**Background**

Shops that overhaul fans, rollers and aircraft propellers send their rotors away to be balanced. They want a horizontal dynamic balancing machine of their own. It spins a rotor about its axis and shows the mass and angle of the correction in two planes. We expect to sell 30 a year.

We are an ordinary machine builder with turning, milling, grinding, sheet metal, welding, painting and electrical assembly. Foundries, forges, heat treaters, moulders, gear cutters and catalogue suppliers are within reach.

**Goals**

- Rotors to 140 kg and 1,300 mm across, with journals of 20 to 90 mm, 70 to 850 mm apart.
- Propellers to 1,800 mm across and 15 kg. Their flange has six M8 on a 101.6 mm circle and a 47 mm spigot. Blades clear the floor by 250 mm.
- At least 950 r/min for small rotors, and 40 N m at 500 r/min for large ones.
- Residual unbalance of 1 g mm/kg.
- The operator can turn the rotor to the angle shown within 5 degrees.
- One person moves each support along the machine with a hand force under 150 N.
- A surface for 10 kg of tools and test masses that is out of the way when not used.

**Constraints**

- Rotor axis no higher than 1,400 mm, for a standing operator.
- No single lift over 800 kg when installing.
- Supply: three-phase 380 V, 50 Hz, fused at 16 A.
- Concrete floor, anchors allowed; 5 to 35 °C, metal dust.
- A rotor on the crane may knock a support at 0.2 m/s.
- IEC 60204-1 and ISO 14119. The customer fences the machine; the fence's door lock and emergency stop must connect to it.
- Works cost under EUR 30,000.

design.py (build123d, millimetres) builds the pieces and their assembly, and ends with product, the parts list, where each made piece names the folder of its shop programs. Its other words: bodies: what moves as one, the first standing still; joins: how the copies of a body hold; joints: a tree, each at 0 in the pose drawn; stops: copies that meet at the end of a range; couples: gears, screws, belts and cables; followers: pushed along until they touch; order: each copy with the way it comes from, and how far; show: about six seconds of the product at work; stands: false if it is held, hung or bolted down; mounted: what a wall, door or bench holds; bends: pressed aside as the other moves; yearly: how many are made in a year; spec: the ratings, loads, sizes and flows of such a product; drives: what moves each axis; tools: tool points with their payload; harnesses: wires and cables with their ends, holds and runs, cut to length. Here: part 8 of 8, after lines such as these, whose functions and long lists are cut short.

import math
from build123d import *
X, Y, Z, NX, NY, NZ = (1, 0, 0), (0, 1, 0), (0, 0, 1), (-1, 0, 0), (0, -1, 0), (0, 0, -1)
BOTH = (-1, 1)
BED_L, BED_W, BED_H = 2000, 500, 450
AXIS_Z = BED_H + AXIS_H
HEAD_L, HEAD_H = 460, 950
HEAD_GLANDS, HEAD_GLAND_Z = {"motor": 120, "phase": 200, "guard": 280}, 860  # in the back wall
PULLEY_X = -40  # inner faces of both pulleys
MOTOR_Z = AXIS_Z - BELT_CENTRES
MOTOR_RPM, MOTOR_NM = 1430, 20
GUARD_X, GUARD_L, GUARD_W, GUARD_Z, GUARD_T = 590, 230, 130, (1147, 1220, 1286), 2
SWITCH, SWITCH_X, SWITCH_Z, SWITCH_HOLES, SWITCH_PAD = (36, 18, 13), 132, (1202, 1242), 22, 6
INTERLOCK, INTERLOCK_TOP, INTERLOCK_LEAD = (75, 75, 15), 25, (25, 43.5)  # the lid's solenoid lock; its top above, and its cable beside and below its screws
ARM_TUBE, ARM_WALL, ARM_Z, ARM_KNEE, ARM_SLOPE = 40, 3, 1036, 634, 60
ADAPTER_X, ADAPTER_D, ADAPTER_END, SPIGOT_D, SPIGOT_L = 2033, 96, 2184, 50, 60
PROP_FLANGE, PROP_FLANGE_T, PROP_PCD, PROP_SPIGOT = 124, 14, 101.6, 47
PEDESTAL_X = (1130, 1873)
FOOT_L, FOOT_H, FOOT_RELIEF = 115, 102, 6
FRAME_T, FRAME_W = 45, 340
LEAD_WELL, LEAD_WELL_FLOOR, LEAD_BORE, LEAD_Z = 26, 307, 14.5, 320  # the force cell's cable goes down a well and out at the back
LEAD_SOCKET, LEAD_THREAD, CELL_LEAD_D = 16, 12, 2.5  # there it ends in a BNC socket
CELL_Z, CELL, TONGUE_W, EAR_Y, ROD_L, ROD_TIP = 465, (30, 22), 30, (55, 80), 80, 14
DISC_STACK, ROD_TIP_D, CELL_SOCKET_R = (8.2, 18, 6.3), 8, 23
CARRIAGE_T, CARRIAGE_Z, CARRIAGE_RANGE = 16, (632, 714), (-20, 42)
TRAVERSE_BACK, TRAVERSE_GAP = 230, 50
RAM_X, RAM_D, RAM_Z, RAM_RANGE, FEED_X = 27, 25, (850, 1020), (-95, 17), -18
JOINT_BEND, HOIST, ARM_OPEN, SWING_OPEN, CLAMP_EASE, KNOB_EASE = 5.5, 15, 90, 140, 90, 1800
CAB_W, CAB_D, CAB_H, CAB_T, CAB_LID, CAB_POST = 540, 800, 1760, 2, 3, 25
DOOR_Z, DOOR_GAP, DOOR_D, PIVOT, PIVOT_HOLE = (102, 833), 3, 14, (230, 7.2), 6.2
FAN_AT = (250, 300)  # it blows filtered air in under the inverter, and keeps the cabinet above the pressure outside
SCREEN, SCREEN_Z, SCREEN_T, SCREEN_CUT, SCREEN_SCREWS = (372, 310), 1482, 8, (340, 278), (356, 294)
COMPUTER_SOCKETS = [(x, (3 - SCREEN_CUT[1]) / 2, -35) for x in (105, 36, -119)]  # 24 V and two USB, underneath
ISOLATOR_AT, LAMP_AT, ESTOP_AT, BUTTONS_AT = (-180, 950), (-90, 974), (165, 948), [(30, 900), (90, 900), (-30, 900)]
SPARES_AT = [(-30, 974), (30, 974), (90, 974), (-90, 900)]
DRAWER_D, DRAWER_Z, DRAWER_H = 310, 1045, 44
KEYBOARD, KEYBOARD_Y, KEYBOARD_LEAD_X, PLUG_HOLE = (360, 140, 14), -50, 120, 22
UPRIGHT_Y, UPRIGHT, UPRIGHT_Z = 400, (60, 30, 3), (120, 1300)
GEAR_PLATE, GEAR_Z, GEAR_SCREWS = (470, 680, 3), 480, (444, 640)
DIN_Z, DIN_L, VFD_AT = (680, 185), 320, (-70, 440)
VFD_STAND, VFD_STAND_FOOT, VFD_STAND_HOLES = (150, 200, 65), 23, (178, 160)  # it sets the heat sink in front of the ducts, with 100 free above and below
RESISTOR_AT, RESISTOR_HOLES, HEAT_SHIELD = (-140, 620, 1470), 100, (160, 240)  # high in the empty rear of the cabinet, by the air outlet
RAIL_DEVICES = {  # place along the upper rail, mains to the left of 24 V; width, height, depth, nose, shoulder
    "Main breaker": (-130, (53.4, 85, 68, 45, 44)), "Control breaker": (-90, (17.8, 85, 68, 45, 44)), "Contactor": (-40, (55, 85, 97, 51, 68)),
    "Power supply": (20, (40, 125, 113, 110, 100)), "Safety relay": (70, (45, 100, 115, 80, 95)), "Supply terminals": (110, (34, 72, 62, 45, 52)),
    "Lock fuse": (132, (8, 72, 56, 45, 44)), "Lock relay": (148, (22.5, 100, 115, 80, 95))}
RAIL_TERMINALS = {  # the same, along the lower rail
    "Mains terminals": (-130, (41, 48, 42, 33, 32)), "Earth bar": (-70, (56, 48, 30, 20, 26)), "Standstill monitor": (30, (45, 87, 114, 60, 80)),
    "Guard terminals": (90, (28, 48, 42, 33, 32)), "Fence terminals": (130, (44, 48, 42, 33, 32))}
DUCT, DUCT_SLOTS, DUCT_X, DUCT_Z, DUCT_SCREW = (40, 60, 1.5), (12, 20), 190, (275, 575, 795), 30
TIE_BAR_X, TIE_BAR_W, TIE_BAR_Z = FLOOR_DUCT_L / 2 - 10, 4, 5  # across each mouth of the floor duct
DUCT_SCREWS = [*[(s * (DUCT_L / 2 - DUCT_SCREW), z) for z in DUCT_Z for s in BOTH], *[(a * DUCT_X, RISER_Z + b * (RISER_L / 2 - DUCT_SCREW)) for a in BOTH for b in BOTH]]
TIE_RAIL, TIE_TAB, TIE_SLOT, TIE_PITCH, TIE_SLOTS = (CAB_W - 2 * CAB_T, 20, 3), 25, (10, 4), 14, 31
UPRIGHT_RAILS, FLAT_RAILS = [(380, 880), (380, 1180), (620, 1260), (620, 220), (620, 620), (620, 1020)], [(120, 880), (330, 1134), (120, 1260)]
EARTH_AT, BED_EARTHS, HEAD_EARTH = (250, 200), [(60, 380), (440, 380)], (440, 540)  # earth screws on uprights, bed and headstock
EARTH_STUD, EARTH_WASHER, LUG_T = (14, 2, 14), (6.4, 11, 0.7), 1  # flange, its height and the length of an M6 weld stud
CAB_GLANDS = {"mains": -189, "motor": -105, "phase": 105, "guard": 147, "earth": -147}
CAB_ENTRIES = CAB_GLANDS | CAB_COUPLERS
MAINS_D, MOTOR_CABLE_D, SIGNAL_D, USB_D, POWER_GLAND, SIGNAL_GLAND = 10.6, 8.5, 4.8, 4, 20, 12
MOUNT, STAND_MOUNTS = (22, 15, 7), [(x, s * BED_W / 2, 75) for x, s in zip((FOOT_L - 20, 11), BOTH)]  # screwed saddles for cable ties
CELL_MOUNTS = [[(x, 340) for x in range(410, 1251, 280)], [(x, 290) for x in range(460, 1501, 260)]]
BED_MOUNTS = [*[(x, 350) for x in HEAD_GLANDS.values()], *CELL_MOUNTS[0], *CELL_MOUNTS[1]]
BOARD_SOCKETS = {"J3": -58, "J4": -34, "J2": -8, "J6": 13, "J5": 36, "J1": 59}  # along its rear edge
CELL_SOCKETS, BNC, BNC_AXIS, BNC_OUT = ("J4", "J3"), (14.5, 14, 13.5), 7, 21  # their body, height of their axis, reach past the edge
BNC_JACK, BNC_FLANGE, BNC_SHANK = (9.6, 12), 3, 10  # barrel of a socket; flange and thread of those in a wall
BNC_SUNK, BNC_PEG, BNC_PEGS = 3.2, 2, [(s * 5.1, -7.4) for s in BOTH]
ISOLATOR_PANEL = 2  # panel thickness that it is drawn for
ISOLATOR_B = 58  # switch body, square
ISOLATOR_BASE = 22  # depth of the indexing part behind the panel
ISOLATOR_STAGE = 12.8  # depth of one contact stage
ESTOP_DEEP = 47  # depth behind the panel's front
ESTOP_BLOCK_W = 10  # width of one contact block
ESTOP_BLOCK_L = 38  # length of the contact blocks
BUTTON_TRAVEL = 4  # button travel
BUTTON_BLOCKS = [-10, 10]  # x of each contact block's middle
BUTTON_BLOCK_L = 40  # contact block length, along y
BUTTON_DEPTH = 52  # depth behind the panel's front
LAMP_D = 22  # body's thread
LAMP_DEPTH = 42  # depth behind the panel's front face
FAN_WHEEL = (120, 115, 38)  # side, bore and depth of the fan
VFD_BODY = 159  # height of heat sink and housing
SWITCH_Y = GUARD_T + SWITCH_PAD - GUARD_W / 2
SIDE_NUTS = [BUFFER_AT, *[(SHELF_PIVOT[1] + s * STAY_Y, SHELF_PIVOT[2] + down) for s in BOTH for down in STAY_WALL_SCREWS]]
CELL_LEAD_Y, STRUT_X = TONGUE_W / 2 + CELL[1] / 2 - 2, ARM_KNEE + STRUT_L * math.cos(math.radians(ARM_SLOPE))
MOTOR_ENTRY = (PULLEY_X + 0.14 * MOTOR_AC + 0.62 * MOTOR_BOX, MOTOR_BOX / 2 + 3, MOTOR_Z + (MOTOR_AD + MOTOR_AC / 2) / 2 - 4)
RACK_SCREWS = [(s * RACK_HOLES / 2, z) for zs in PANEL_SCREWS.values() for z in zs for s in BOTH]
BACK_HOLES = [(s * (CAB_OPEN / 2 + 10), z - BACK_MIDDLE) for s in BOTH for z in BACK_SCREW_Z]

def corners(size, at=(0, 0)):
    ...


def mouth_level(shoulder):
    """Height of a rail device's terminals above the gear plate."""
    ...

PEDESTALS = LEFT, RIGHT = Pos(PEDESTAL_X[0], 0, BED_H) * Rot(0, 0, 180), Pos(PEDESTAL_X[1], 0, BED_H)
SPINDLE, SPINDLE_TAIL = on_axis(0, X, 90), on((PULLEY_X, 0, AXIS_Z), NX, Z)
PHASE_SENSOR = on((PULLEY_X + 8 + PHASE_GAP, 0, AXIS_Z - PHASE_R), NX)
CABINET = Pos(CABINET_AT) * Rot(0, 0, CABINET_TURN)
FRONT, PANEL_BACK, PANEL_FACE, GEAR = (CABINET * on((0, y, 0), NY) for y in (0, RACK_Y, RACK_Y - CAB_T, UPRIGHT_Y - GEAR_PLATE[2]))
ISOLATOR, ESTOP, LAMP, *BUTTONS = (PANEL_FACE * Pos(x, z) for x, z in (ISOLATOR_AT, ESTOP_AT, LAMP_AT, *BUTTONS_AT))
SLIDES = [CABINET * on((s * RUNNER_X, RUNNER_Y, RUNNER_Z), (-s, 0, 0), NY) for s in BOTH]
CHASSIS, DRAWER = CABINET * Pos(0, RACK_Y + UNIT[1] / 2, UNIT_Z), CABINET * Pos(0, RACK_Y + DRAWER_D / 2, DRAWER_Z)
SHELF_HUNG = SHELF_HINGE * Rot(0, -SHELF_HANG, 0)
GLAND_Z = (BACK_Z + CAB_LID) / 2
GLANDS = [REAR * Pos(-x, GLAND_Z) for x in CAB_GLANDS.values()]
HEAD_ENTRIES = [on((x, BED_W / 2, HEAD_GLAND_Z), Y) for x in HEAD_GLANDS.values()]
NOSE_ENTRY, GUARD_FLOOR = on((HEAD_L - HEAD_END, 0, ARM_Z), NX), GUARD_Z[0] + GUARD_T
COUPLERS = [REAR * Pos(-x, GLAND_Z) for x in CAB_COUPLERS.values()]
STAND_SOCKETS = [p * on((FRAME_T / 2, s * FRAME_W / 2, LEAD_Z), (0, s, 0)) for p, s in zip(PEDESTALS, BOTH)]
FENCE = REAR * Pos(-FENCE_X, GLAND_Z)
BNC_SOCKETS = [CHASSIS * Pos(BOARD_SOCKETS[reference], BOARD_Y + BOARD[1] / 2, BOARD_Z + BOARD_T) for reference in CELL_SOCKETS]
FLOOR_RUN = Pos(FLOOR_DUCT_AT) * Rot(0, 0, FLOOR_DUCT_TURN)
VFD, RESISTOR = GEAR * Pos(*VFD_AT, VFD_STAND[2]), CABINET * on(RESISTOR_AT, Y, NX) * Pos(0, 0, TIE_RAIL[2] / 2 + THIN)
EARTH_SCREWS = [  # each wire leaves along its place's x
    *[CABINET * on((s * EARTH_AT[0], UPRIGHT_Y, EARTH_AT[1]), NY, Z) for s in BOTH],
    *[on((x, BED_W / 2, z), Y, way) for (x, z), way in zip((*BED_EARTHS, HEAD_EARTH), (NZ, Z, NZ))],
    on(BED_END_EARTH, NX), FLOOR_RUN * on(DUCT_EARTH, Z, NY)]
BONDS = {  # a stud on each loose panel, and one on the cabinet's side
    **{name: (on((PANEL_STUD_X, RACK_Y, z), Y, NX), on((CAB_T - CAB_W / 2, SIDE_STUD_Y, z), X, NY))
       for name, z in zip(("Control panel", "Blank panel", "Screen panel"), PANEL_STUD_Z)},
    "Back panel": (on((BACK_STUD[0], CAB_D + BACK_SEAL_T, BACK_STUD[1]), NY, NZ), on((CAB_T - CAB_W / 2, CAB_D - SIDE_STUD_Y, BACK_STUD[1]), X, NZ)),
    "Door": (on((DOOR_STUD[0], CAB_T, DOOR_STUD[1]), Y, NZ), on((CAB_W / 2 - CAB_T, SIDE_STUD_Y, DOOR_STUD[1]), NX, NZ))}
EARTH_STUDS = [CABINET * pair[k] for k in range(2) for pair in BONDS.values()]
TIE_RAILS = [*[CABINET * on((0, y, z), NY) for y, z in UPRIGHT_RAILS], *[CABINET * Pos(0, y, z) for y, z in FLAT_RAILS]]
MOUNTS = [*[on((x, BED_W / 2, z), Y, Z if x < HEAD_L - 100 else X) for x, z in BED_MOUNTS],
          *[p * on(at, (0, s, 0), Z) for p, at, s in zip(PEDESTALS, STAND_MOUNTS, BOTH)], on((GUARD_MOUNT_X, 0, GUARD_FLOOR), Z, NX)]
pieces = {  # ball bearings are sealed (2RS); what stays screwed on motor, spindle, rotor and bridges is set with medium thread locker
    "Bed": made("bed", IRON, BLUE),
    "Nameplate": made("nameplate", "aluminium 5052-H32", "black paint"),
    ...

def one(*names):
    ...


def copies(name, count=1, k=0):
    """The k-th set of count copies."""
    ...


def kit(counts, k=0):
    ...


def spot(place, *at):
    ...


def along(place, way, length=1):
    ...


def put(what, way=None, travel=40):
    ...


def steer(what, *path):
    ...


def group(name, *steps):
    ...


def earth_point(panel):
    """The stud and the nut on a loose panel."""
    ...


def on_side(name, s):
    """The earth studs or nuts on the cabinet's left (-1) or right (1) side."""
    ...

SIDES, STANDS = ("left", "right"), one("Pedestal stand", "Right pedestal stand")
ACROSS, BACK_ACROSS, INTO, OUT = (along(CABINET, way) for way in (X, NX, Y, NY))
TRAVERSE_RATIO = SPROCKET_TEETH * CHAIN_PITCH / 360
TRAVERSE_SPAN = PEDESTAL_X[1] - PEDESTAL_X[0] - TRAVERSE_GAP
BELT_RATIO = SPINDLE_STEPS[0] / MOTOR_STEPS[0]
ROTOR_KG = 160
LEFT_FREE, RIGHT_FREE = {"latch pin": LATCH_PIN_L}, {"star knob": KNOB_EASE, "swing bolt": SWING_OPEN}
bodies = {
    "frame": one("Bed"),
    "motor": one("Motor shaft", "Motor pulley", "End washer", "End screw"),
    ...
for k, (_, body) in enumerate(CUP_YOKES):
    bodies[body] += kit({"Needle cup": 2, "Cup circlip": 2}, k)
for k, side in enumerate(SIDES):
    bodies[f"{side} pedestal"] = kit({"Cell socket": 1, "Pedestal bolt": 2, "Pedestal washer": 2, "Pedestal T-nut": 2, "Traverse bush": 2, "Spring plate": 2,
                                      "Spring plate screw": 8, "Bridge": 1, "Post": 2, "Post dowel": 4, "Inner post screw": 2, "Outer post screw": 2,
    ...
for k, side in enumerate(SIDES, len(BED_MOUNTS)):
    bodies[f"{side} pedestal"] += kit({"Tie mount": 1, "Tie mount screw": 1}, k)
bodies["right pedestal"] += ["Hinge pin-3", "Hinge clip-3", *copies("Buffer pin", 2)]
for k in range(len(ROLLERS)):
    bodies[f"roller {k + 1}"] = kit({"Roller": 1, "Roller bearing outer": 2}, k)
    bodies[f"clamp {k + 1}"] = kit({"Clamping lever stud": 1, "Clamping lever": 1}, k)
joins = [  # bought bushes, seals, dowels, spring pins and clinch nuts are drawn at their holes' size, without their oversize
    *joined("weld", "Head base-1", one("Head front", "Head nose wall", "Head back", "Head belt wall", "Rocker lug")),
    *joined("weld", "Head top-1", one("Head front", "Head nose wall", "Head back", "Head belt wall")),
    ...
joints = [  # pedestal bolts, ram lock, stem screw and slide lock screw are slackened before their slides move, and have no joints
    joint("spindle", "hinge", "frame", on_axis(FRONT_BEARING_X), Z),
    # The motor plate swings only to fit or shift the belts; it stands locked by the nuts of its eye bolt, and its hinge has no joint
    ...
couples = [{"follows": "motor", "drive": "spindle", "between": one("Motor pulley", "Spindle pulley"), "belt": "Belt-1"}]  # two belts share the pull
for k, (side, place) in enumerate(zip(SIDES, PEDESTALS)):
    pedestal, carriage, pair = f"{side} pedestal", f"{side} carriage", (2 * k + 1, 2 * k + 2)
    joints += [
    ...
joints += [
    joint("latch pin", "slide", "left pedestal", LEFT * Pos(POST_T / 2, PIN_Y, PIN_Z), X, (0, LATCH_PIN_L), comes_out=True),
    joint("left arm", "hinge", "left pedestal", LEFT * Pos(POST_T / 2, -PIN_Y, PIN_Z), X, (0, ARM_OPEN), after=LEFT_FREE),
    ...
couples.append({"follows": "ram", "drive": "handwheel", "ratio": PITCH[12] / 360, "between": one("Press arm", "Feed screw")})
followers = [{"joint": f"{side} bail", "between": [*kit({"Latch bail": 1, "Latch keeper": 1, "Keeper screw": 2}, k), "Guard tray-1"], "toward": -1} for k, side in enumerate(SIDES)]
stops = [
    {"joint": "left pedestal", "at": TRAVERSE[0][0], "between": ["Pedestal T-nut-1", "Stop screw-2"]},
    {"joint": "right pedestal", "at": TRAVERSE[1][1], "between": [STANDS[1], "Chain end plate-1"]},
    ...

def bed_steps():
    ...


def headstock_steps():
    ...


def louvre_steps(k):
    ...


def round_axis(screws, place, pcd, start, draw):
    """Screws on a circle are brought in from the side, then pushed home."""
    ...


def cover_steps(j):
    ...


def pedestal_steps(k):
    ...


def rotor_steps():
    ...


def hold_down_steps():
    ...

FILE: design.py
def cabinet_steps():
    def inward(what, s, reach=30, way=NY):
        return steer(what, along(CABINET, (-s, 0, 0), reach), along(CABINET, way, CAB_D))

    def through_door(what, aside, up):
        return steer(what, along(CABINET, NY, 200), along(CABINET, (aside, 0, up)), along(CABINET, NY, UPRIGHT_Y))

    def on_rack(name, k):
        return [put(name, OUT, 260), put(copies("Rack screw", 4, k), OUT)]

    def earthed(panel, way=INTO):
        return [put(f"{panel}-1"), *(put(copy, way) for copy in earth_point(panel))]

    return [
        group("roof", put("Cabinet roof-1"), put(copies("Roof nut", 4), NZ)),
        group("gear plate", put("Gear plate-1"), put([*copies("DIN rail", 2), "Inverter stand-1"], OUT), put(copies("Inverter stand screw", 4), OUT, 80),
              put(kit({"Inverter sink": 1, "Inverter housing": 1, "Inverter fan": 2}), OUT),
              put(kit({"DIN rail screw": 4, "Inverter screw": 4}), OUT, 240), put(one(*RAIL_DEVICES, *RAIL_TERMINALS), OUT, 240), put("Mains cover-1", OUT, 240),
              put(one("Riser duct", "Control riser duct"), OUT, 240), put(copies("Duct", 3), OUT, 240), put(copies("Duct screw", len(DUCT_SCREWS)), OUT, 240)),
        group("control panel", *earthed("Control panel"), put(kit({"Emergency stop disc": 1, "Legend plate": 4, "Blanking plug": len(SPARES_AT)}), OUT),
              put("Isolator body-1", INTO), put(one("Isolator plate", "Isolator knob"), OUT, 70), put(copies("Isolator screw", 4), OUT, 70),
              put(one("Emergency stop body", "Emergency stop head"), OUT, 70), put(one("Button barrel", "Start button"), OUT, 70),
              put(["Button barrel-2", "Stop button-1"], OUT, 70), put(one("Reset barrel", "Reset button"), OUT, 70),
              put(one("Lamp body", "Lamp lens"), OUT, 90), put(kit({"Emergency stop nut": 1, "Button nut": 2, "Reset nut": 1, "Lamp nut": 1}), INTO, 60),
              put(kit({"Emergency stop contacts": 1, "Button contacts": 2, "Reset contacts": 1}), INTO, 60)),
        group("board", put("Measuring board-1"), put(copies("BNC socket", 2), Z)),
        group("measuring unit", *earthed("Blank panel"), put("Unit chassis-1", INTO), put(copies("Board standoff", 4), NZ),
              steer("@board", (0, 0, 3), along(CABINET, NY, 30), (0, 0, 160)), put(copies("Board screw", 4), Z, 160),
              put("Unit lid-1", Z, 130), *[put(copies("Unit lid screw", 2, k), way, 110) for k, way in enumerate((BACK_ACROSS, ACROSS))]),
        group("screen", *earthed("Screen panel"), put(one("Computer", "Display frame", "Display"), OUT, 70), put(copies("Computer screw", 4), INTO, 70)),
        group("drawer", put("Drawer-1"), put("Drawer front-1", OUT), put(kit({"Pull": 1, "Pull cap": 2}), OUT), steer(copies("Pull screw", 2), along(CABINET, Y, 15), (0, 0, 60)),
              *[put(copies(name, count, k), way) for k, way in enumerate((BACK_ACROSS, ACROSS)) for name, count in (("Slide inner rail", 1), ("Inner rail screw", 2))],
              *[steer(copies("Inner rail nut", 2, k), along(place, Z, 10), (0, 0, 60)) for k, place in enumerate(SLIDES)], put("Grommet-1", INTO), put("Keyboard-1", Z, 60)),
        group("door", *earthed("Door"), put(one("Lock plate", "Warning sign"), OUT), put("Lock barrel-1", OUT), put(one("Lock nut", "Door seal"), INTO)),
        group("back", *earthed("Back panel", OUT), put("Back seal-1", OUT), put(copies("Back spacer", len(BACK_HOLES)), OUT)),
        group("left side", put("Cabinet left-1"), put(on_side("Earth stud", -1), ACROSS), put(copies("Back nut", 4), OUT)),
        group("right side", put("Cabinet right-1"), put(on_side("Earth stud", 1), BACK_ACROSS), put(copies("Back nut", 4, 1), OUT),
              put(copies("Side nut", len(SIDE_NUTS)), BACK_ACROSS)),
        *[group(f"{side} rack angle", put(f"Rack angle {side}-1"), put(copies("Rack nut", len(RACK_SCREWS))[k::2], INTO)) for k, side in enumerate(SIDES)],
        *[group(f"{side} upright", put(f"Upright {side}-1"), put(copies("Gear plate nut", 2, k), INTO)) for k, side in enumerate(SIDES)],
        group("cabinet", put("Cabinet floor-1"), put("@left side", Z), put("@right side", Z), put(one("Plinth rail", "Middle rail", "Head rail"), OUT),
              steer("Door stop-1", along(CABINET, Y, 20), (0, 0, CAB_H)), put(one("Gland rail", "Back rail"), INTO),
              *[put(f"@{side} rack angle", OUT) for side in SIDES], *[put(f"@{side} upright", Z, CAB_H) for side in SIDES],
              steer(copies("Tie rail", len(TIE_RAILS)), along(CABINET, NY, 45), (0, 0, CAB_H)), *[inward(f"Slide bearer-{k + 1}", s) for k, s in enumerate(BOTH)],
              put(copies("Resistor rail", 2), Z, 420), put("@roof", Z), put(copies("Eye bolt", 4), Z), put("Cabinet plate-1", OUT), put("Outlet filter-1", BACK_ACROSS),
              *[inward(on_side("Earth nut", s), s, 70) for s in BOTH], put(kit({"Mains gland": 1, "Motor gland": 1, "Signal gland": 3, "Cell coupler": 2, "Fence socket": 1}), INTO),
              steer(kit({"Power gland nut": 2, "Signal gland nut": 3, "Coupler nut": 2, "Fence socket nut": 1}), along(CABINET, NY, 30), (0, 0, 120), along(CABINET, Y, 80)),
              {**steer("@gear plate", along(CABINET, (-66, -10, -12)), along(CABINET, NY, UPRIGHT_Y)),
               "turn": {"at": spot(CABINET, GEAR_PLATE[0] / 2, UPRIGHT_Y, GEAR_Z), "axis": Z, "angle": 40}},
              *[through_door(screw, -x / 4, -z / 4) for screw, (x, z) in zip(copies("Gear plate screw", 4), corners(GEAR_SCREWS))],
              *[through_door(f"{name}-{k + 1}", -70 * s, 0) for k, s in enumerate(BOTH) for name in ("Earth lock washer", "Earth screw")],
              *[steer(f"Earth locknut-{k + 1}", along(CABINET, Y, 15), along(CABINET, (-80 * s, 0, 80)), along(CABINET, Y, CAB_D)) for k, s in enumerate(BOTH)],
              *[inward(copies(name, count, k), s) for k, s in enumerate(BOTH) for name, count in (("Slide outer rail", 1), ("Outer rail screw", 2))],
              put("Filter fan-1", ACROSS, 90), *[put(what, INTO, 220) for what in ("Heat shield-1", "Braking resistor-1", copies("Resistor screw", 2))],
              put(copies("Slide middle rail", 2), OUT, 330), put("@drawer", OUT, 330), *on_rack("@control panel", 0), *on_rack("@measuring unit", 1), *on_rack("@screen", 2),
              steer("Isolator shroud-1", along(CABINET, Y, 40), along(CABINET, X, 100), along(CABINET, Y, CAB_D)),
              *[put(kit({"Stay rail": 1, "Stay arm": 1}, k), ACROSS) for k in range(2)],
              steer(copies("Stay screw", 4), along(CABINET, X, 9), along(CABINET, NY, 30), along(CABINET, X, 60)),
              put("Shelf buffer-1", ACROSS, 60), put("Shelf-1", ACROSS), put(copies("Shelf screw", 4), along(SHELF_HUNG, X))),
        *[put(f"{name}-{k + 1}", along(place, Z), 80) for k, place in enumerate(MOUNTS[:-1]) for name in ("Tie mount", "Tie mount screw")],
        put("Floor duct-1", Z), *[put(f"{name}-{n}", along(EARTH_SCREWS[n - 1], Z)) for n in (6, 7) for name in ("Earth lock washer", "Earth screw")],
        put("@cabinet", Z), put("Floor duct lid-1", Z),
        *[through_door(f"Riser lid-{k + 1}", -30 * s, -40) for k, s in enumerate(BOTH)], through_door(copies("Duct lid", 3), 0, -40),
        # The door is hung standing open, and its screws, nuts and lock are reached from the front; the steps show it shut
        put("Pivot washer-1", OUT, 60), put("@door", OUT, 80),
        steer("Lock plug-1", along(CABINET, Y, 120), along(CABINET, X, 60), (0, 0, 400), along(CABINET, Y, CAB_D)),
        *[steer(f"{name}-{k + 1}", (0, 0, s * lift), along(CABINET, NX, 60), along(CABINET, Y, 60), (0, 0, 845 - DOOR_Z[k] - s * lift), along(CABINET, Y, CAB_D))
          for name, lift in (("Pivot screw", -40), ("Pivot nut", 8)) for k, s in enumerate(BOTH)],
        put("@back", INTO), put(copies("Back screw", 8), INTO), *louvre_steps(0)]


# ---------------------------------------------------------------- wiring

# 3 x 380 V, 8 A, from the site: terminals, main switch, C16 breaker, contactor, 4 kW inverter with braking resistor (harnesses Mains and Power).
#   What stays live with the main switch off is orange, and its terminals are covered.
# 0 to 380 V, 6.6 A, from the inverter: the motor of 3 kW, its screen earthed in both glands, and the inputs of the standstill monitor (Motor)
# 230 V, 0.6 A, from the C4 breaker: the 24 V supply (Power)
# 24 V, 3.4 of 5 A, minus earthed: computer, measuring board, lamp, filter fan, safety relay, lock relay, standstill monitor and contactor coil (Control)
# 24 V, 0.45 A, fused at 1 A: the solenoids that unlock the shaft guard (Guard) and the door of the site's fence (Fence)
# 24 V, 0.05 A, from the inverter: start to DI1, stop to DI2, and STO1 and STO2; it takes its speed from the board by RS-485 (Control)
# 24 V, fused at 0.5 A on the board: phase sensor, on J2 (Phase); the force cells give their charge to J4 and J3, each through three ready-made cables:
#   from the cell to the stand's socket (lead), from there to the coupler in the cabinet's wall (Left cell, Right cell), and on to the board (link)
# Stopping: the emergency stop, and the fence's door switch and emergency stop lie in series in both channels of the safety relay.
#   Its contact 13-14 makes the inverter brake at once; 37-38 and 47-48 take the torque off when the ramp has run out: stop category 1, IEC 60204-1.
#   It closes again only on the reset button, ISO 13849-1 5.2.2.
# Locking: springs lock both guards, also with the mains off, when a triangular key releases them. The solenoids get power only while the monitor finds
#   the motor at rest, the inverter has no run command (its relay RC-RB) and start is not pressed.
#   Each lock has two contacts that close only when its guard is shut and its bolt is home. They lie in series in the two channels of the lock relay,
#   whose contacts 13-14 and 23-24 lie in STO1 and STO2, and 33-34 in the run command: no torque while a guard is unlocked, ISO 14119.
#   Start is held until the bolts have dropped and the motor runs.
# Overheating: the contactor is pulled in by the reset button and holds itself through the resistor's thermal cut-out, so it stays out after a trip.
# Power keeps to the left of the ducts and to the left riser, 24 V and signals to the right.
PHASES, MAINS_A, MOTOR_A_RATED, DUCT_LEVEL, FORK_LEAD = ("L1", "L2", "L3"), 8, 6.6, DUCT[1] / 2, 35
RISER_Y = UPRIGHT_Y - GEAR_PLATE[2] - DUCT_LEVEL
LOOM_Y = RISER_Y + 4  # above the ducts, against the tie rails
LANES = {"guard": -26, "phase": -19, "left cell": -12, "right cell": -5, "motor": 12, "earth": 24}  # across the floor duct
LAID, DUCTED = None, "Floor duct-1"  # laid by hand along floor, bed or stand, or in the duct
FLOOR = (LAID, DUCTED, LAID)
SENSE_LENGTH = 490
FREE_LENGTHS = {  # from hold to hold
    "Mains": (520, 315), "Motor": (880, 530, DUCTED, 480, 600, 285), "Earth": (500, *FLOOR), "Guard": (500, *FLOOR, 600, LAID, LAID, LAID), "Fence": (480,),
    "USB": (305, 115), "Keyboard": (LAID, 410, LAID, 115),
    "Phase": (85, 390, 435, 415, 295, *FLOOR, 600, 460),
    "Left cell link": (47, 390, 430, 415, 240), "Left cell": (*FLOOR, *[LAID] * 3, 750, LAID), "Left cell lead": (LAID,),
    "Right cell link": (47, 390, 425, 415, 240), "Right cell": (*FLOOR, *[LAID] * 4, 730, LAID), "Right cell lead": (LAID,),
    "Headstock bond": (150,), "Floor duct bond": (145,),
    "Control panel bond": (150,), "Blank panel bond": (150,), "Screen panel bond": (150,), "Back panel bond": (240,), "Door bond": (240,)}


def cab(*at):
    return spot(CABINET, *at)


def socket(name, by, place, at, out, **more):
    return {"on": name, "by": by, "at": spot(place, *at), "out": along(place, out), **more}


def clamps(name, place, at, out, pins, pitch):
    """A row of screw terminals along the place's x."""
    row = pins.split()
    return socket(f"{name}-1", "ferrule", place, at, out, pins={pin: spot(place * Pos(at), (k - (len(row) - 1) / 2) * pitch, 0, 0) for k, pin in enumerate(row)})


def on_board(reference, **more):
    return {"board": "Measuring board-1", "ref": reference, "out": INTO, **more}


def rail_tie(n, x, d, way=Y, side=1):
    """A bundle of diameter d on one face of a tie rail: across it, or along it."""
    return {"tie": f"Tie rail-{n}", "at": spot(TIE_RAILS[n - 1], x, 0, side * (TIE_RAIL[2] + d) / 2), "along": along(TIE_RAILS[n - 1], way)}


def saddle(n, d):
    return {"tie": f"Tie mount-{n}", "at": spot(MOUNTS[n - 1], 7, 0, MOUNT[2] + d / 2), "along": along(MOUNTS[n - 1], X)}


def gripped(name, place):
    return {"by": name, "at": spot(place, 0, 0, 8), "along": along(place, Z)}


def dressed(*way, **more):
    """Wires bent by hand along the way, and cut to suit."""
    via = [item for step in way[:-1] for item in ((step, 0) if isinstance(step, str) else (step,))]
    return {"via": [*via, way[-1]], "dressed": True, **more}


def under_screw(n):
    place = EARTH_SCREWS[n - 1]
    return socket(f"Earth screw-{n}", "ring M6", place, (0, 0, EARTH_WASHER[2]), X, row=along(place, Z))


def on_stud(n):
    place = EARTH_STUDS[n - 1]
    return socket(f"Earth stud-{n}", "ring M6", place, (0, 0, EARTH_STUD[1]), X, row=along(place, Z))


def rail_row(name, s, pins, pitch, aside=0):
    """A row of terminals on the gear plate: piece, place, up (1) or down (-1), pins, pitch."""
    x, (_, high, _, _, shoulder) = (RAIL_DEVICES | RAIL_TERMINALS)[name]
    return name, (x + aside, DIN_Z[name in RAIL_TERMINALS] + s * high / 2, mouth_level(shoulder)), s, pins, pitch

def inverter_row(x, level, pins, pitch):
    return "Inverter housing", (VFD_AT[0] + x, VFD_AT[1] - VFD_BODY / 2, VFD_STAND[2] + level), -1, pins, pitch


def row_end(row):
    name, at, s, pins, pitch = row
    return clamps(name, GEAR, at, (0, s, 0), pins, pitch)


POWER_ROWS = {
    "mains": rail_row("Mains terminals", 1, "L1 L2 L3 N PE", 6.5), "earth bar": rail_row("Earth bar", 1, "1 2 3 4", 8),
    "breaker in": rail_row("Main breaker", 1, "1 3 5", 17.8), "breaker out": rail_row("Main breaker", -1, "2 4 6", 17.8),
    "control breaker in": rail_row("Control breaker", 1, "1", 0), "control breaker out": rail_row("Control breaker", -1, "2", 0),
    "contactor in": rail_row("Contactor", 1, "1 3 5", 8, -10), "contactor out": rail_row("Contactor", -1, "2 4 6", 8, -10),
    "supply": rail_row("Power supply", -1, "PE N L", 4.5, -10),
    "inverter": inverter_row(-40, 75, "L1 L2 L3 PE", 8), "brake": inverter_row(-60, 105, "B1 B2", 8)}
GUARD_PINS = "1 2 3 4 5 6"  # the lock's two channels, and its solenoid
FENCE_PINS = "1 2 3 4 5 6 7 8 9 10"  # two channels of door switch and emergency stop, the solenoid, and the lock's two channels
CONTROL_ROWS = {
    "supply": rail_row("Power supply", 1, "P1 P2 M1 M2", 3.5, 10), "coil": rail_row("Contactor", 1, "A1 A2 13 14", 4, 10),
    "block top": rail_row("Supply terminals", 1, "P1 P2 P3 P4 M1 M2 M3 M4", 3.5), "block foot": rail_row("Supply terminals", -1, "P5 P6 P7 P8 M5 M6 M7 M8", 3.5),
    "relay top": rail_row("Safety relay", 1, "S11 S21 Y1 Y2 14 38 48", 5), "relay foot": rail_row("Safety relay", -1, "A1 A2 37 47 13 S12 S22", 5),
    "lock top": rail_row("Lock relay", 1, "13 23 33 S11 S21 A1", 3), "lock foot": rail_row("Lock relay", -1, "14 24 34 S12 S22 A2", 3),
    "guard": rail_row("Guard terminals", 1, GUARD_PINS, 3.5), "fence": rail_row("Fence terminals", 1, FENCE_PINS, 3.5),
    "fuse in": rail_row("Lock fuse", -1, "1", 0), "fuse out": rail_row("Lock fuse", 1, "2", 0), "monitor": rail_row("Standstill monitor", 1, "A1 A2 13 14", 5),
    "drive": inverter_row(40, 140, "24V DI1 DI2 S24 STO1 STO2 RC RB", 3.5), "inverter bus": inverter_row(0, 140, "A B GND", 4)}


def in_ducts(rows, s, riser, earth_screw):
    """Each terminal row drops through the nearest slot into its duct. The left (-1) or right (1) riser joins the ducts, and ends at an earth screw."""
    ends, holds, runs = {"frame": under_screw(earth_screw), **{name: row_end(row) for name, row in rows.items()}}, {}, []
    for n, z in enumerate(DUCT_Z, 1):
        near = {name: at for name, (_, at, way, *_) in rows.items() if 0 < way * (z - at[1]) < 100}
        forks = sorted({s * DUCT_X, *(x + s * FORK_LEAD for x, _, _ in near.values())}, reverse=s > 0)
        last = len(forks) - 2
        holds |= {f"duct {n} fork {k}": {"at": spot(GEAR, x, z, DUCT_LEVEL), "along": ACROSS if k else Z} for k, x in enumerate(forks[:-1])}
        runs += [{"via": [f"duct {n} fork {k}", 0, f"duct {n} fork {k + 1}"], "in": f"Duct-{n}"} for k in range(last)]
        for name, (x, _, level) in near.items():
            steps = [spot(GEAR, x, z + 50, h) for h in (DUCT_LEVEL, level)] if level > DUCT[1] + 10 else []
            runs.append(dressed(f"duct {n} fork {min(forks.index(x + s * FORK_LEAD), last)}", spot(GEAR, x, z, DUCT_LEVEL), *steps, name))
    runs += [{"via": [f"duct {n} fork 0", 0, f"duct {n + 1} fork 0"], "in": riser} for n in (1, 2)]
    to_screw = [cab(s * x, RISER_Y, z) for x, z in ((DUCT_X, 230), (225, 230), (EARTH_AT[0], 260))]
    return ends, holds, [*runs, dressed("duct 1 fork 0", *to_screw, spot(EARTH_SCREWS[earth_screw - 1], 60, 0, 2.5), "frame")]


def resistor_row(x, pins, pitch):
    """Terminals under the braking resistor, and the way up to them."""
    return clamps("Braking resistor", RESISTOR, (x, 10 - RESISTOR_HOLES, 18), NY, pins, pitch), spot(RESISTOR, x, -RESISTOR_HOLES - 35, 18)


def power_wires():
    power, earth = "2.5 mm2 black", "2.5 mm2 green-yellow"
    wires = [[f"BRAKE{n}", f"brake.B{n}", f"resistor.{n}", "1.5 mm2 white silicone", 2] for n in (1, 2)]
    for phase, top, foot in zip(PHASES, "135", "246"):
        wires += [[phase, f"mains.{phase}", f"switch in.{top}", "2.5 mm2 orange", MAINS_A],
                  [f"1{phase}", f"switch out.{foot}", f"breaker in.{top}", power, MAINS_A],
                  [f"2{phase}", f"breaker out.{foot}", f"contactor in.{top}", power, MAINS_A],
                  [f"3{phase}", f"contactor out.{foot}", f"inverter.{phase}", power, MAINS_A]]
    return wires + [
        ["PE", "mains.PE", "earth bar.1", earth], ["PE", "earth bar.2", "frame.1", earth], ["PE", "earth bar.3", "inverter.PE", earth],
        ["PE", "earth bar.4", "supply.PE", "1 mm2 green-yellow"], ["1L1", "breaker in.1", "control breaker in.1", power, 0.6],  # in a twin ferrule
        ["L", "control breaker out.2", "supply.L", "1 mm2 black", 0.6], ["N", "mains.N", "supply.N", "1 mm2 light blue", 0.6]]


def power_harness():
    ends, holds, runs = in_ducts(POWER_ROWS, -1, "Riser duct-1", 1)
    stages = [(y * ISOLATOR_B / 4, -ISOLATOR_PANEL - ISOLATOR_BASE - k * ISOLATOR_STAGE) for y, k in ((-1, 0.5), (1, 0.5), (-1, 1.5))]
    x, z = ISOLATOR_AT
    holds |= {"riser": rail_tie(1, -DUCT_X, 14), "switch fork": {"at": cab(-DUCT_X, 200, z), "along": INTO}}
    ends["resistor"], below = resistor_row(7, "1 2", 8)
    holds |= {"brake fork": {"at": cab(-DUCT_X, RISER_Y, 915), "along": Z}, "brake 0": rail_tie(2, -DUCT_X, 6), "brake 1": rail_tie(3, RESISTOR_AT[0] - 7, 6, side=-1)}
    runs += [dressed("duct 3 fork 0", "riser", "brake fork", cab(-DUCT_X, RISER_Y, z), "switch fork", cover="ties"),
             dressed("brake fork", "brake 0", spot(TIE_RAILS[1], -DUCT_X, 35, 4.5), spot(TIE_RAILS[2], RESISTOR_AT[0] - 7, -45, -4.5), "brake 1",
                     spot(TIE_RAILS[2], RESISTOR_AT[0] - 7, 35, -4.5), below, "resistor", cover="twisted")]
    for s, side, poles in ((-1, "in", "135"), (1, "out", "246")):
        pins = {pole: spot(ISOLATOR, s * ISOLATOR_B / 2, *stage) for pole, stage in zip(poles, stages)}
        ends[f"switch {side}"] = socket("Isolator body-1", "ferrule", ISOLATOR, (s * ISOLATOR_B / 2, 0, -37), (s, 0, 0), pins=pins)
        runs.append(dressed("switch fork", cab(x + s * 63, 120, z), cab(x + s * 63, 39, z), f"switch {side}"))
    return {"name": "Power", "after": "@screen", "ends": ends, "holds": holds, "runs": runs, "wires": power_wires()}


def control_wires():
    wires = [
        ("+24V", "supply.P1", "block top.P1", 0.8), ("GND", "supply.M1", "block top.M1", 0.8), ("GND", "block foot.M7", "frame.1", 0),
        ("+24V", "supply.P2", "computer.1", 1.9), ("GND", "supply.M2", "computer.2", 1.9),
        ("+24V", "block top.P2", "board.1", 0.1), ("GND", "block top.M2", "board.2", 0.1),
        ("+24V", "block top.P3", "fan.1", 0.25), ("GND", "block top.M3", "fan.2", 0.25),
        ("+24V", "block top.P4", "lamp.X1", 0.02), ("GND", "block top.M4", "lamp.X2", 0.02),
        ("+24V", "block foot.P5", "relay foot.A1", 0.15), ("GND", "block foot.M5", "relay foot.A2", 0.15),
        ("COOL", "coil.13", "reset.23", 0.25), ("COIL", "reset.24", "coil.14", 0.25), ("COIL", "reset.24", "coil.A1", 0.25), ("GND", "block foot.M6", "coil.A2", 0.25),
        ("+24V", "block top.P4", "lock top.A1", 0.1), ("GND", "block foot.M5", "lock foot.A2", 0.1),  # in twin ferrules
        ("S24", "drive.S24", "relay foot.37", 0.02), ("SAFE1", "relay top.38", "lock top.13", 0.02), ("STO1", "lock foot.14", "drive.STO1", 0.02),
        ("S24", "drive.S24", "relay foot.47", 0.02), ("SAFE2", "relay top.48", "lock top.23", 0.02), ("STO2", "lock foot.24", "drive.STO2", 0.02),
        ("+24V", "block foot.P7", "monitor.A1", 0.13), ("GND", "block foot.M8", "monitor.A2", 0.58),
        ("+24V", "block foot.P8", "fuse in.1", 0.45), ("LOCKS", "fuse out.2", "monitor.13", 0.45), ("STILL", "monitor.14", "drive.RC", 0.45),
        ("IDLE", "drive.RB", "start.21", 0.45), ("UNLOCK", "start.22", "guard.5", 0.45), ("UNLOCK", "guard.5", "fence.5", 0.34),
        ("GND", "monitor.A2", "guard.6", 0.45), ("GND", "guard.6", "fence.6", 0.34),
        ("Y1", "relay top.Y1", "reset.13", 0.03), ("Y2", "relay top.Y2", "reset.14", 0.03),
        ("DRIVE24", "drive.24V", "relay foot.13", 0.02), ("SHUT", "relay top.14", "lock top.33", 0.02), ("READY", "lock foot.34", "stop.21", 0.02),
        ("RUN", "stop.22", "drive.DI2", 0.01), ("RUN", "stop.22", "start.13", 0.01), ("START", "start.14", "drive.DI1", 0.01)]
    for channel, out, back in ((1, 1, 2), (2, 3, 4)):
        wires += [(f"S{channel}1", f"relay top.S{channel}1", f"emergency in.{channel}1", 0.03), (f"FENCE{channel}", f"emergency out.{channel}2", f"fence.{out}", 0.03),
                  (f"S{channel}2", f"fence.{back}", f"relay foot.S{channel}2", 0.03),
                  (f"GUARD{channel}", f"lock top.S{channel}1", f"guard.{out}", 0.03), (f"LID{channel}", f"guard.{back}", f"fence.{out + 6}", 0.03),
                  (f"LOCKED{channel}", f"fence.{back + 6}", f"lock foot.S{channel}2", 0.03)]
    hot = [("+24V", "block foot.P6", "cut-out.T1", 0.25), ("COOL", "cut-out.T2", "coil.13", 0.25)]
    return [[*way, f"0.75 mm2 dark blue{kind}", amps] for kind, lot in (("", wires), (" silicone", hot)) for *way, amps in lot]


def control_harness():
    ends, holds, runs = in_ducts(CONTROL_ROWS, 1, "Control riser duct-1", 2)
    for s, side, contacts in ((-1, "in", "11 21"), (1, "out", "12 22")):
        ends[f"emergency {side}"] = clamps("Emergency stop contacts", ESTOP, (0, s * ESTOP_BLOCK_L / 2, 8 - ESTOP_DEEP), (0, s, 0), contacts, ESTOP_BLOCK_W)
        runs.append(dressed("emergency fork", *(cab(ESTOP_AT[0], y, ESTOP_AT[1] + s * 45) for y in (110, 41)), f"emergency {side}"))
    wired = (("start", "Button contacts-1", ("13 14", "21 22")), ("stop", "Button contacts-2", ("", "21 22")), ("reset", "Reset contacts-1", ("13 14", "23 24")))
    for place, (name, copy, blocks) in zip(BUTTONS, wired):
        pins = {pin: spot(place, x, s * (BUTTON_BLOCK_L / 2 - 6), -BUTTON_DEPTH) for x, pair in zip(BUTTON_BLOCKS, blocks) for pin, s in zip(pair.split(), BOTH)}
        ends[name] = socket(copy, "ferrule", place, (0 if all(blocks) else BUTTON_BLOCKS[1], 0, -BUTTON_DEPTH), NZ, pins=pins)
    ends["cut-out"], below = resistor_row(-20, "T1 T2", 6)
    fan_x, computer_x, cut_out_x = CAB_W / 2 - 45, COMPUTER_SOCKETS[0][0], RESISTOR_AT[0] + 20
    ends |= {
        "lamp": clamps("Lamp body", LAMP, (0, 0, 5 - LAMP_DEPTH), NZ, "X1 X2", LAMP_D / 2 + 1),
        "fan": clamps("Filter fan", CABINET, (fan_x, FAN_AT[0], FAN_AT[1] - FAN_WHEEL[0] / 2), NZ, "1 2", 6),
        "computer": socket("Computer-1", "pluggable 3.81 2", PANEL_FACE * Pos(0, SCREEN_Z), COMPUTER_SOCKETS[0], NY, row=ACROSS),
        "board": on_board("J1"), "bus": on_board("J6", keyed="coding peg in pole 3")}
    holds |= {
        "riser": rail_tie(1, DUCT_X, 17), "unit": rail_tie(2, DUCT_X, 7), "screen": rail_tie(9, computer_x, 5), "board fork": rail_tie(8, 105, 7, X, -1),
        **{f"{name} fork": {"at": cab(DUCT_X, LOOM_Y, z), "along": Z} for name, z in (("front", 920), ("unit", 1080), ("screen", 1230))},
        "emergency fork": {"at": cab(DUCT_X, 220, ESTOP_AT[1]), "along": INTO},
        **{f"panel {k}": rail_tie(7, x, 11, X) for k, x in enumerate((147, 77, 21, -49))}, **{f"rear {k}": rail_tie(3, x, 5, X) for k, x in enumerate((133, -77))}}
    runs += [
        dressed("duct 3 fork 0", "riser", "front fork", cover="spiral"),
        dressed("front fork", "unit fork", "unit", "screen fork", cab(DUCT_X, LOOM_Y, UPRIGHT_RAILS[2][1]), spot(TIE_RAILS[2], DUCT_X, 0, 4), "rear 0", "rear 1", cover="ties"),
        dressed("rear 1", *(spot(TIE_RAILS[2], cut_out_x, up, 4) for up in (0, 35)), below, "cut-out"),
        dressed("duct 1 fork 0", cab(DUCT_X, RISER_Y, 190), cab(fan_x, FAN_AT[0], 190), "fan"),
        dressed("screen fork", cab(DUCT_X, LOOM_Y, 1264), cab(computer_x, 250, 1264), "screen", cab(computer_x, 37, 1264), "computer", cover="ties"),
        dressed("unit fork", cab(DUCT_X, LOOM_Y, 1129), cab(150, 330, 1129), "board fork", cover="ties"),
        ["board fork", 105, "board"], ["board fork", 148, "bus"],
        dressed("front fork", cab(DUCT_X, LOOM_Y, ESTOP_AT[1]), "emergency fork", cab(DUCT_X, 120, 887), "panel 0", "panel 1", "panel 2", "panel 3",
                cab(LAMP_AT[0], 120, 887), cab(LAMP_AT[0], 120, LAMP_AT[1]), "lamp", cover="ties"),
        ["panel 0", 90, "stop"], ["panel 1", 100, "start"], ["panel 2", 95, "reset"]]
    bus = {"kind": "3x0.25 screened twisted cable", "from": "bus", "to": "inverter bus",
           "cores": [[net, pin, net, colour, 0.03] for net, pin, colour in zip(("A", "B", "GND"), "123", ("green", "yellow", "white"))]}
    return {"name": "Control", "after": "@screen", "ends": ends, "holds": holds, "runs": runs, "wires": control_wires(), "cables": [bus]}


def stretch(steps, length):
    if length is DUCTED:
        return {"via": [steps[0], 0, steps[-1]], "in": length}
    return dressed(*steps) if length is LAID else [steps[0], length, *steps[1:]]


def single_run(name, first, way, last, after):
    """A harness without branches. The way lists its holds and the points along which it is led."""
    holds = {f"hold {k}": step for k, step in enumerate(way) if isinstance(step, dict)}
    steps = ["a", *(f"hold {k}" if isinstance(step, dict) else step for k, step in enumerate(way)), "b"]
    held = [k for k, step in enumerate(steps) if isinstance(step, str)]
    runs = [stretch(steps[a:b + 1], length) for a, b, length in zip(held, held[1:], FREE_LENGTHS[name])]
    return {"name": name, "after": after, "ends": {"a": first, "b": last}, "holds": holds, "runs": runs}


def field_cable(name, first, way, last, cable, after="@cabinet"):
    return {**single_run(name, first, way, last, after), "cables": [{"from": "a", "to": "b", **cable}]}


def earth_wire(name, first, way, last, size, after):
    return {**single_run(name, first, way, last, after), "wires": [["PE", "a.1", "b.1", f"{size} mm2 green-yellow flex"]]}


def over_floor(name, gland_copy, rise_x, d=SIGNAL_D):
    """From the cabinet's gland or coupler, through the floor duct and up the back of the bed; each cable has its lane."""
    x, level = CAB_ENTRIES[name], TIE_BAR_Z + d / 2
    grip = [gripped(gland_copy, GLANDS[list(CAB_GLANDS).index(name)])] if gland_copy else []
    before, *bars, beyond = (spot(FLOOR_RUN, reach, LANES[name], level) for reach in (-TIE_BAR_X - 35, -TIE_BAR_X, TIE_BAR_X, TIE_BAR_X + 75))
    lane = spot(CABINET.inverse(), *before)[1]
    return [*grip, cab(x, CAB_D + 70, GLAND_Z), cab(x, CAB_D + 150, d), cab(x, lane, d), before,
            *({"tie": "Floor duct-1", "at": at, "along": along(FLOOR_RUN, X)} for at in bars), beyond, (rise_x, beyond[1], d), (rise_x, BED_W / 2 + 10, 200)]


def down_the_back(name, reference):
    """From a socket of the measuring board down the rear tie rails."""
    x, gland_x = BOARD_SOCKETS[reference], CAB_ENTRIES[name]
    return [rail_tie(8, x, SIGNAL_D), cab(x, 580, 1130), *(rail_tie(n, at, SIGNAL_D, side=-1) for n, at in ((6, x), (5, gland_x), (4, gland_x))), cab(gland_x, 660, 100)]


def field_harnesses():
    def cores(nets, first, last, colours, amps):
        return [[*core, 0 if core[0] == "PE" else amps] for core in zip(*(words.split() for words in (nets, first, last, colours)))]

    def up_the_head(name, n, gland_copy, d):
        x = HEAD_GLANDS[name]
        return [saddle(n, d), (x, 345, 700), (x, 340, HEAD_GLAND_Z - 30), gripped(gland_copy, HEAD_ENTRIES[n - 1])]

    supply, motor_x, colours = "L1 L2 L3 N PE", VFD_AT[0] - 6, "white brown green yellow grey pink blue red black violet"
    lead_x, lead_z = GUARD_X + SWITCH_X + INTERLOCK_LEAD[0], SWITCH_Z[0] - INTERLOCK_LEAD[1]
    harnesses = [
        field_cable("Mains", row_end(rail_row("Mains terminals", -1, supply, 6.5)), [cab(-135, 400, 80), gripped("Mains gland-1", GLANDS[0])],
                    {"by": "open", "at": cab(CAB_GLANDS["mains"], CAB_D + 300, 8), "out": OUT},
                    {"kind": "5x2.5 cable", "cores": cores(supply, supply, "1 2 3 4 5", "brown black grey blue green-yellow", MAINS_A)}),
        field_cable("Motor", row_end(inverter_row(-6, 105, "U V W PE", 8)),
                    [cab(motor_x, 230, 160), cab(-90, 340, 30), cab(-100, 620, 40),
                     *over_floor("motor", "Motor gland-1", HEAD_GLANDS["motor"], MOTOR_CABLE_D), *up_the_head("motor", 1, "Motor gland-2", MOTOR_CABLE_D)],
                    socket("Motor housing-1", "screw", Pos(MOTOR_ENTRY), (0, 0, 0), Y, row=X, pitch=4),
                    {"kind": "4x1.5 screened cable", "cores": cores("U V W PE", "U V W PE", "1 2 3 4", "brown black grey green-yellow", MOTOR_A_RATED)}),
        field_cable("Phase", on_board("J2", fitted_in_place=True, keyed="coding peg in pole 1"),
                    [*down_the_back("phase", "J2"), *over_floor("phase", "Signal gland-1", HEAD_GLANDS["phase"]),
                     *up_the_head("phase", 2, "Signal gland-4", SIGNAL_D), (190, 60, 1000)],
                    socket("Phase sensor-1", "M12 4", PHASE_SENSOR, (0, 0, -60), NZ),
                    {"kind": "3x0.25 screened cable", "cores": cores("VIN PHASE GND", "1 2 3", "1 4 3", "brown black blue", 0.02)}),
        field_cable("Guard", row_end(rail_row("Guard terminals", -1, GUARD_PINS, 3.5)),
                    [cab(95, 400, 100), *over_floor("guard", "Signal gland-2", HEAD_GLANDS["guard"]), *up_the_head("guard", 3, "Signal gland-5", SIGNAL_D),
                     (HEAD_GLANDS["guard"], 180, HEAD_GLAND_Z), (HEAD_L - 80, 0, ARM_Z), gripped("Signal gland-6", NOSE_ENTRY), (ARM_KNEE, 0, ARM_Z),
                     (STRUT_X + 6, 0, lead_z), {**saddle(len(MOUNTS), SIGNAL_D), "after": "Guard switch-1"}, (lead_x, 0, lead_z)],
                    socket("Guard switch-1", "lead", Pos(lead_x, SWITCH_Y, lead_z), (0, INTERLOCK[2], 0), Y),
                    {"kind": "6x0.14 cable", "d": SIGNAL_D, "cores": cores("GUARD1 LID1 GUARD2 LID2 UNLOCK GND", GUARD_PINS, GUARD_PINS, colours, 0.11)}),
        field_cable("Fence", row_end(rail_row("Fence terminals", -1, FENCE_PINS, 3.5)), [cab(135, 400, 100)], socket("Fence socket-1", "lead", FENCE, (0, 0, -10), NZ),
                    {"kind": "10x0.25 cable", "cores": cores("FENCE1 S12 FENCE2 S22 UNLOCK GND LID1 LOCKED1 LID2 LOCKED2", FENCE_PINS, FENCE_PINS, colours, 0.34)})]
    motor = harnesses[1]  # the standstill monitor's cable shares the inverter's terminals with it, in twin ferrules
    motor["ends"]["monitor"] = row_end(rail_row("Standstill monitor", -1, "L1 L2 L3", 10))
    motor["runs"].append(["a", SENSE_LENGTH, cab(-50, 225, 130), cab(-10, 290, 50), "monitor"])
    motor["cables"].append({"from": "a", "to": "monitor", "kind": "3x1.5 screened cable", "cores": cores("U V W", "U V W", "L1 L2 L3", "brown black grey", 0.01)})
    return harnesses


def cell_harnesses():
    harnesses, coax, mouth = [], {"kind": "low-noise coax", "d": SIGNAL_D}, BNC_JACK[1] - BNC_SUNK
    for k, (side, place, reference) in enumerate(zip(SIDES, PEDESTALS, CELL_SOCKETS)):
        def plug(piece, where, at, out):
            return socket(f"{piece}-{k + 1}", "BNC", where, at, out, keyed=f"sleeve marked {side}")

        name, s, ((first_x, z), *_, (last_x, _)) = f"{side} cell", BOTH[k], CELL_MOUNTS[k]
        mount_x, mount_y, _ = STAND_MOUNTS[k]
        way = [*over_floor(name, None, first_x - 60), (first_x - 60, BED_W / 2 + 10, z),
               *(saddle(BED_MOUNTS.index(at) + 1, SIGNAL_D) for at in CELL_MOUNTS[k]), (last_x + 90, 300, z - 70), spot(place, mount_x, s * 300, -170),
               saddle(len(BED_MOUNTS) + k + 1, SIGNAL_D), spot(place, mount_x, mount_y + s * 10, FOOT_H + 30), spot(STAND_SOCKETS[k], 0, 0, 90)]
        cell = socket(f"Force cell-{k + 1}", "SMA", place, (FRAME_T / 2, CELL_LEAD_Y, CELL_Z - CELL_SOCKET_R), NZ)
        harnesses += [
            field_cable(f"{name.capitalize()} link", plug("BNC socket", BNC_SOCKETS[k], (0, BNC_OUT - BNC_SUNK, BNC_AXIS), Y), down_the_back(name, reference),
                        plug("Cell coupler", COUPLERS[k], (0, 0, -BNC_SHANK - mouth), NZ), coax),
            field_cable(name.capitalize(), plug("Cell coupler", COUPLERS[k], (0, 0, BNC_FLANGE + mouth), Z), way,
                        plug("Cell socket", STAND_SOCKETS[k], (0, 0, BNC_FLANGE + mouth), Z), coax),
            field_cable(f"{name.capitalize()} lead", socket(f"Cell socket-{k + 1}", "lead", STAND_SOCKETS[k], (0, 0, -BNC_SHANK), NZ),
                        [spot(place, FRAME_T / 2, CELL_LEAD_Y, LEAD_Z)], cell, {**coax, "d": CELL_LEAD_D})]
    return harnesses


def earth_harnesses():
    steps = {"Back panel": "@cabinet", "Door": "@door"}
    return [
        earth_wire("Earth", row_end(rail_row("Earth bar", -1, "1", 0)), [cab(-75, 400, 100), *over_floor("earth", "Signal gland-3", BED_EARTHS[0][0])], under_screw(3), 6, "@cabinet"),
        earth_wire("Headstock bond", under_screw(4), [(HEAD_EARTH[0], BED_W / 2 + 20, BED_H)], under_screw(5), 6, "@cabinet"),
        earth_wire("Floor duct bond", under_screw(6), [], under_screw(7), 4, "@cabinet"),
        *[earth_wire(f"{panel} bond", on_stud(n), [], on_stud(n + len(BONDS)), 4, steps.get(panel, "@screen")) for n, panel in enumerate(BONDS, 1)]]


def usb_harnesses():
    usb, (_, board_port, keyboard_port) = {"kind": "USB cable", "d": USB_D, "amps": 0.1}, COMPUTER_SOCKETS
    ports = [socket("Computer-1", "USB-A", PANEL_FACE * Pos(0, SCREEN_Z), at, NY, row=ACROSS) for at in (board_port, keyboard_port)]
    x, back, z = KEYBOARD_LEAD_X, (DRAWER_D + USB_D) / 2, DRAWER_H / 2
    lead = socket("Keyboard-1", "lead", DRAWER, (x, KEYBOARD_Y + KEYBOARD[1] / 2, CAB_T + KEYBOARD[2] / 2), Y)
    way = [*(spot(DRAWER, x + aside, back + behind, z) for aside, behind in ((0, -50), (0, 30), (-50, 30), (-90, 0))),
           {"tie": "Drawer-1", "at": spot(DRAWER, 0, back, z), "along": ACROSS}, cab(-80, 320, 950), rail_tie(8, -161, USB_D, X, -1),
           cab(-200, 330, 1130), cab(-200, 290, 1130), cab(-200, 290, 1264), cab(keyboard_port[0], 200, 1264), rail_tie(9, keyboard_port[0], USB_D)]
    return [field_cable("USB", on_board("J5"), [cab(board_port[0], 310, 1205), rail_tie(9, board_port[0], USB_D)], ports[0], usb, "@screen"),
            field_cable("Keyboard", lead, way, ports[1], usb, "@screen")]


SETTING_UP = {"left traverse": 80 / TRAVERSE_RATIO, "right traverse": -15 / TRAVERSE_RATIO, "left height nut": 980, "right height nut": 2300, "joint shaft": 0.5}

product = {
    "name": "Horizontal dynamic balancing machine",
    "yearly": 30,
    "pieces": pieces,
    "bodies": bodies,
    "joins": joins,
    "joints": joints,
    "couples": couples,
    "followers": followers,
    "bends": [one("Guard seal", "Guard lid"), one("Door seal", "Door stop")],
    "stops": stops,
    "drives": [{"joint": "spindle", "by": one("Motor housing", "Motor shaft"), "rated": 0.95 * MOTOR_NM * BELT_RATIO, "peak": 1.4 * MOTOR_NM * BELT_RATIO,
        "speed": 6 * MOTOR_RPM / BELT_RATIO, "brake": False}],
    "tools": [{"on": "Arbor-1", "at": (sum(PEDESTAL_X) / 2, 0, AXIS_Z), "payload_kg": ROTOR_KG}],
    "stands": False,
    "mounted": one("Bed", "Floor duct"),
    "harnesses": [power_harness(), control_harness(), *field_harnesses(), *cell_harnesses(), *earth_harnesses(), *usb_harnesses()],
    "order": [*bed_steps(), *headstock_steps(), *pedestal_steps(0), *pedestal_steps(1), *rotor_steps(), *hold_down_steps(), *cabinet_steps(), *cover_steps(1), *cover_steps(3),
              put(kit({"Propeller hub": 1, "Propeller blade": 3, "Propeller spinner": 1}), X), *round_axis(copies("Propeller bolt", 6), SPINDLE, PROP_PCD, 0, -27)],
    "show": [
        {"move": {"start": BUTTON_TRAVEL}, "seconds": 0.2},
        {"move": {"start": 0}, "seconds": 0.1},
        {"move": {"spindle": 1440}, "seconds": 2.5, "steady": True},
        {"move": {"handwheel": 8 * 360, **{f"clamp {n}": CLAMP_EASE for n in range(1, 5)}}, "seconds": 0.5},
        {"move": {**LEFT_FREE, "star knob": KNOB_EASE}, "seconds": 0.3},
        {"move": {"swing bolt": SWING_OPEN}, "seconds": 0.2},
        {"move": {"left arm": ARM_OPEN, "right arm": ARM_OPEN}, "seconds": 0.8},
        {"move": SETTING_UP, "seconds": 1.2}],
    "spec": {
        "grams": 1370000,
        "size": [3230, 1420, 1815],  # with the cabinet, without floor duct, blades and spinner
        "volts": 380, "watts": 3600,
        "loads": [{"on": f"Carriage-{n}", "newtons": 9.81 * ROTOR_KG, "way": NZ} for n in (1, 2)] + [{"joint": "spindle", "newton_metres": MOTOR_NM * BELT_RATIO}],
        "work": [
            {"drive": "left traverse", "by": "arm", "out": "left pedestal", "travel": TRAVERSE_BACK + TRAVERSE_SPAN},
            {"drive": "left height nut", "by": "hand", "out": "left carriage", "travel": CARRIAGE_RANGE[1] - CARRIAGE_RANGE[0]},
            {"drive": "handwheel", "by": "hand", "out": "ram", "travel": RAM_RANGE[1] - RAM_RANGE[0], "newtons": 300}],
        "mates": [["Bed-1", "T-slot 18"], ["Motor plate-1", "IEC 100L base"], ["Motor pulley-1", "keyed hub 28", (PULLEY_X, 0, MOTOR_Z), X],
                  ["Spindle pulley-1", "keyed hub 35"], ["Drive flange-1", "keyed hub 35"], ["Spindle-1", "keyed shaft 35"], ["Spindle-1", "shaft seat 6209"],
                  ["Spindle housing-1", "housing seat 6209"], ["Arbor-1", "keyed shaft 50", (ADAPTER_X + SPIGOT_L, 0, AXIS_Z), X], ["Control panel-1", "22 hole"]],
    },
}
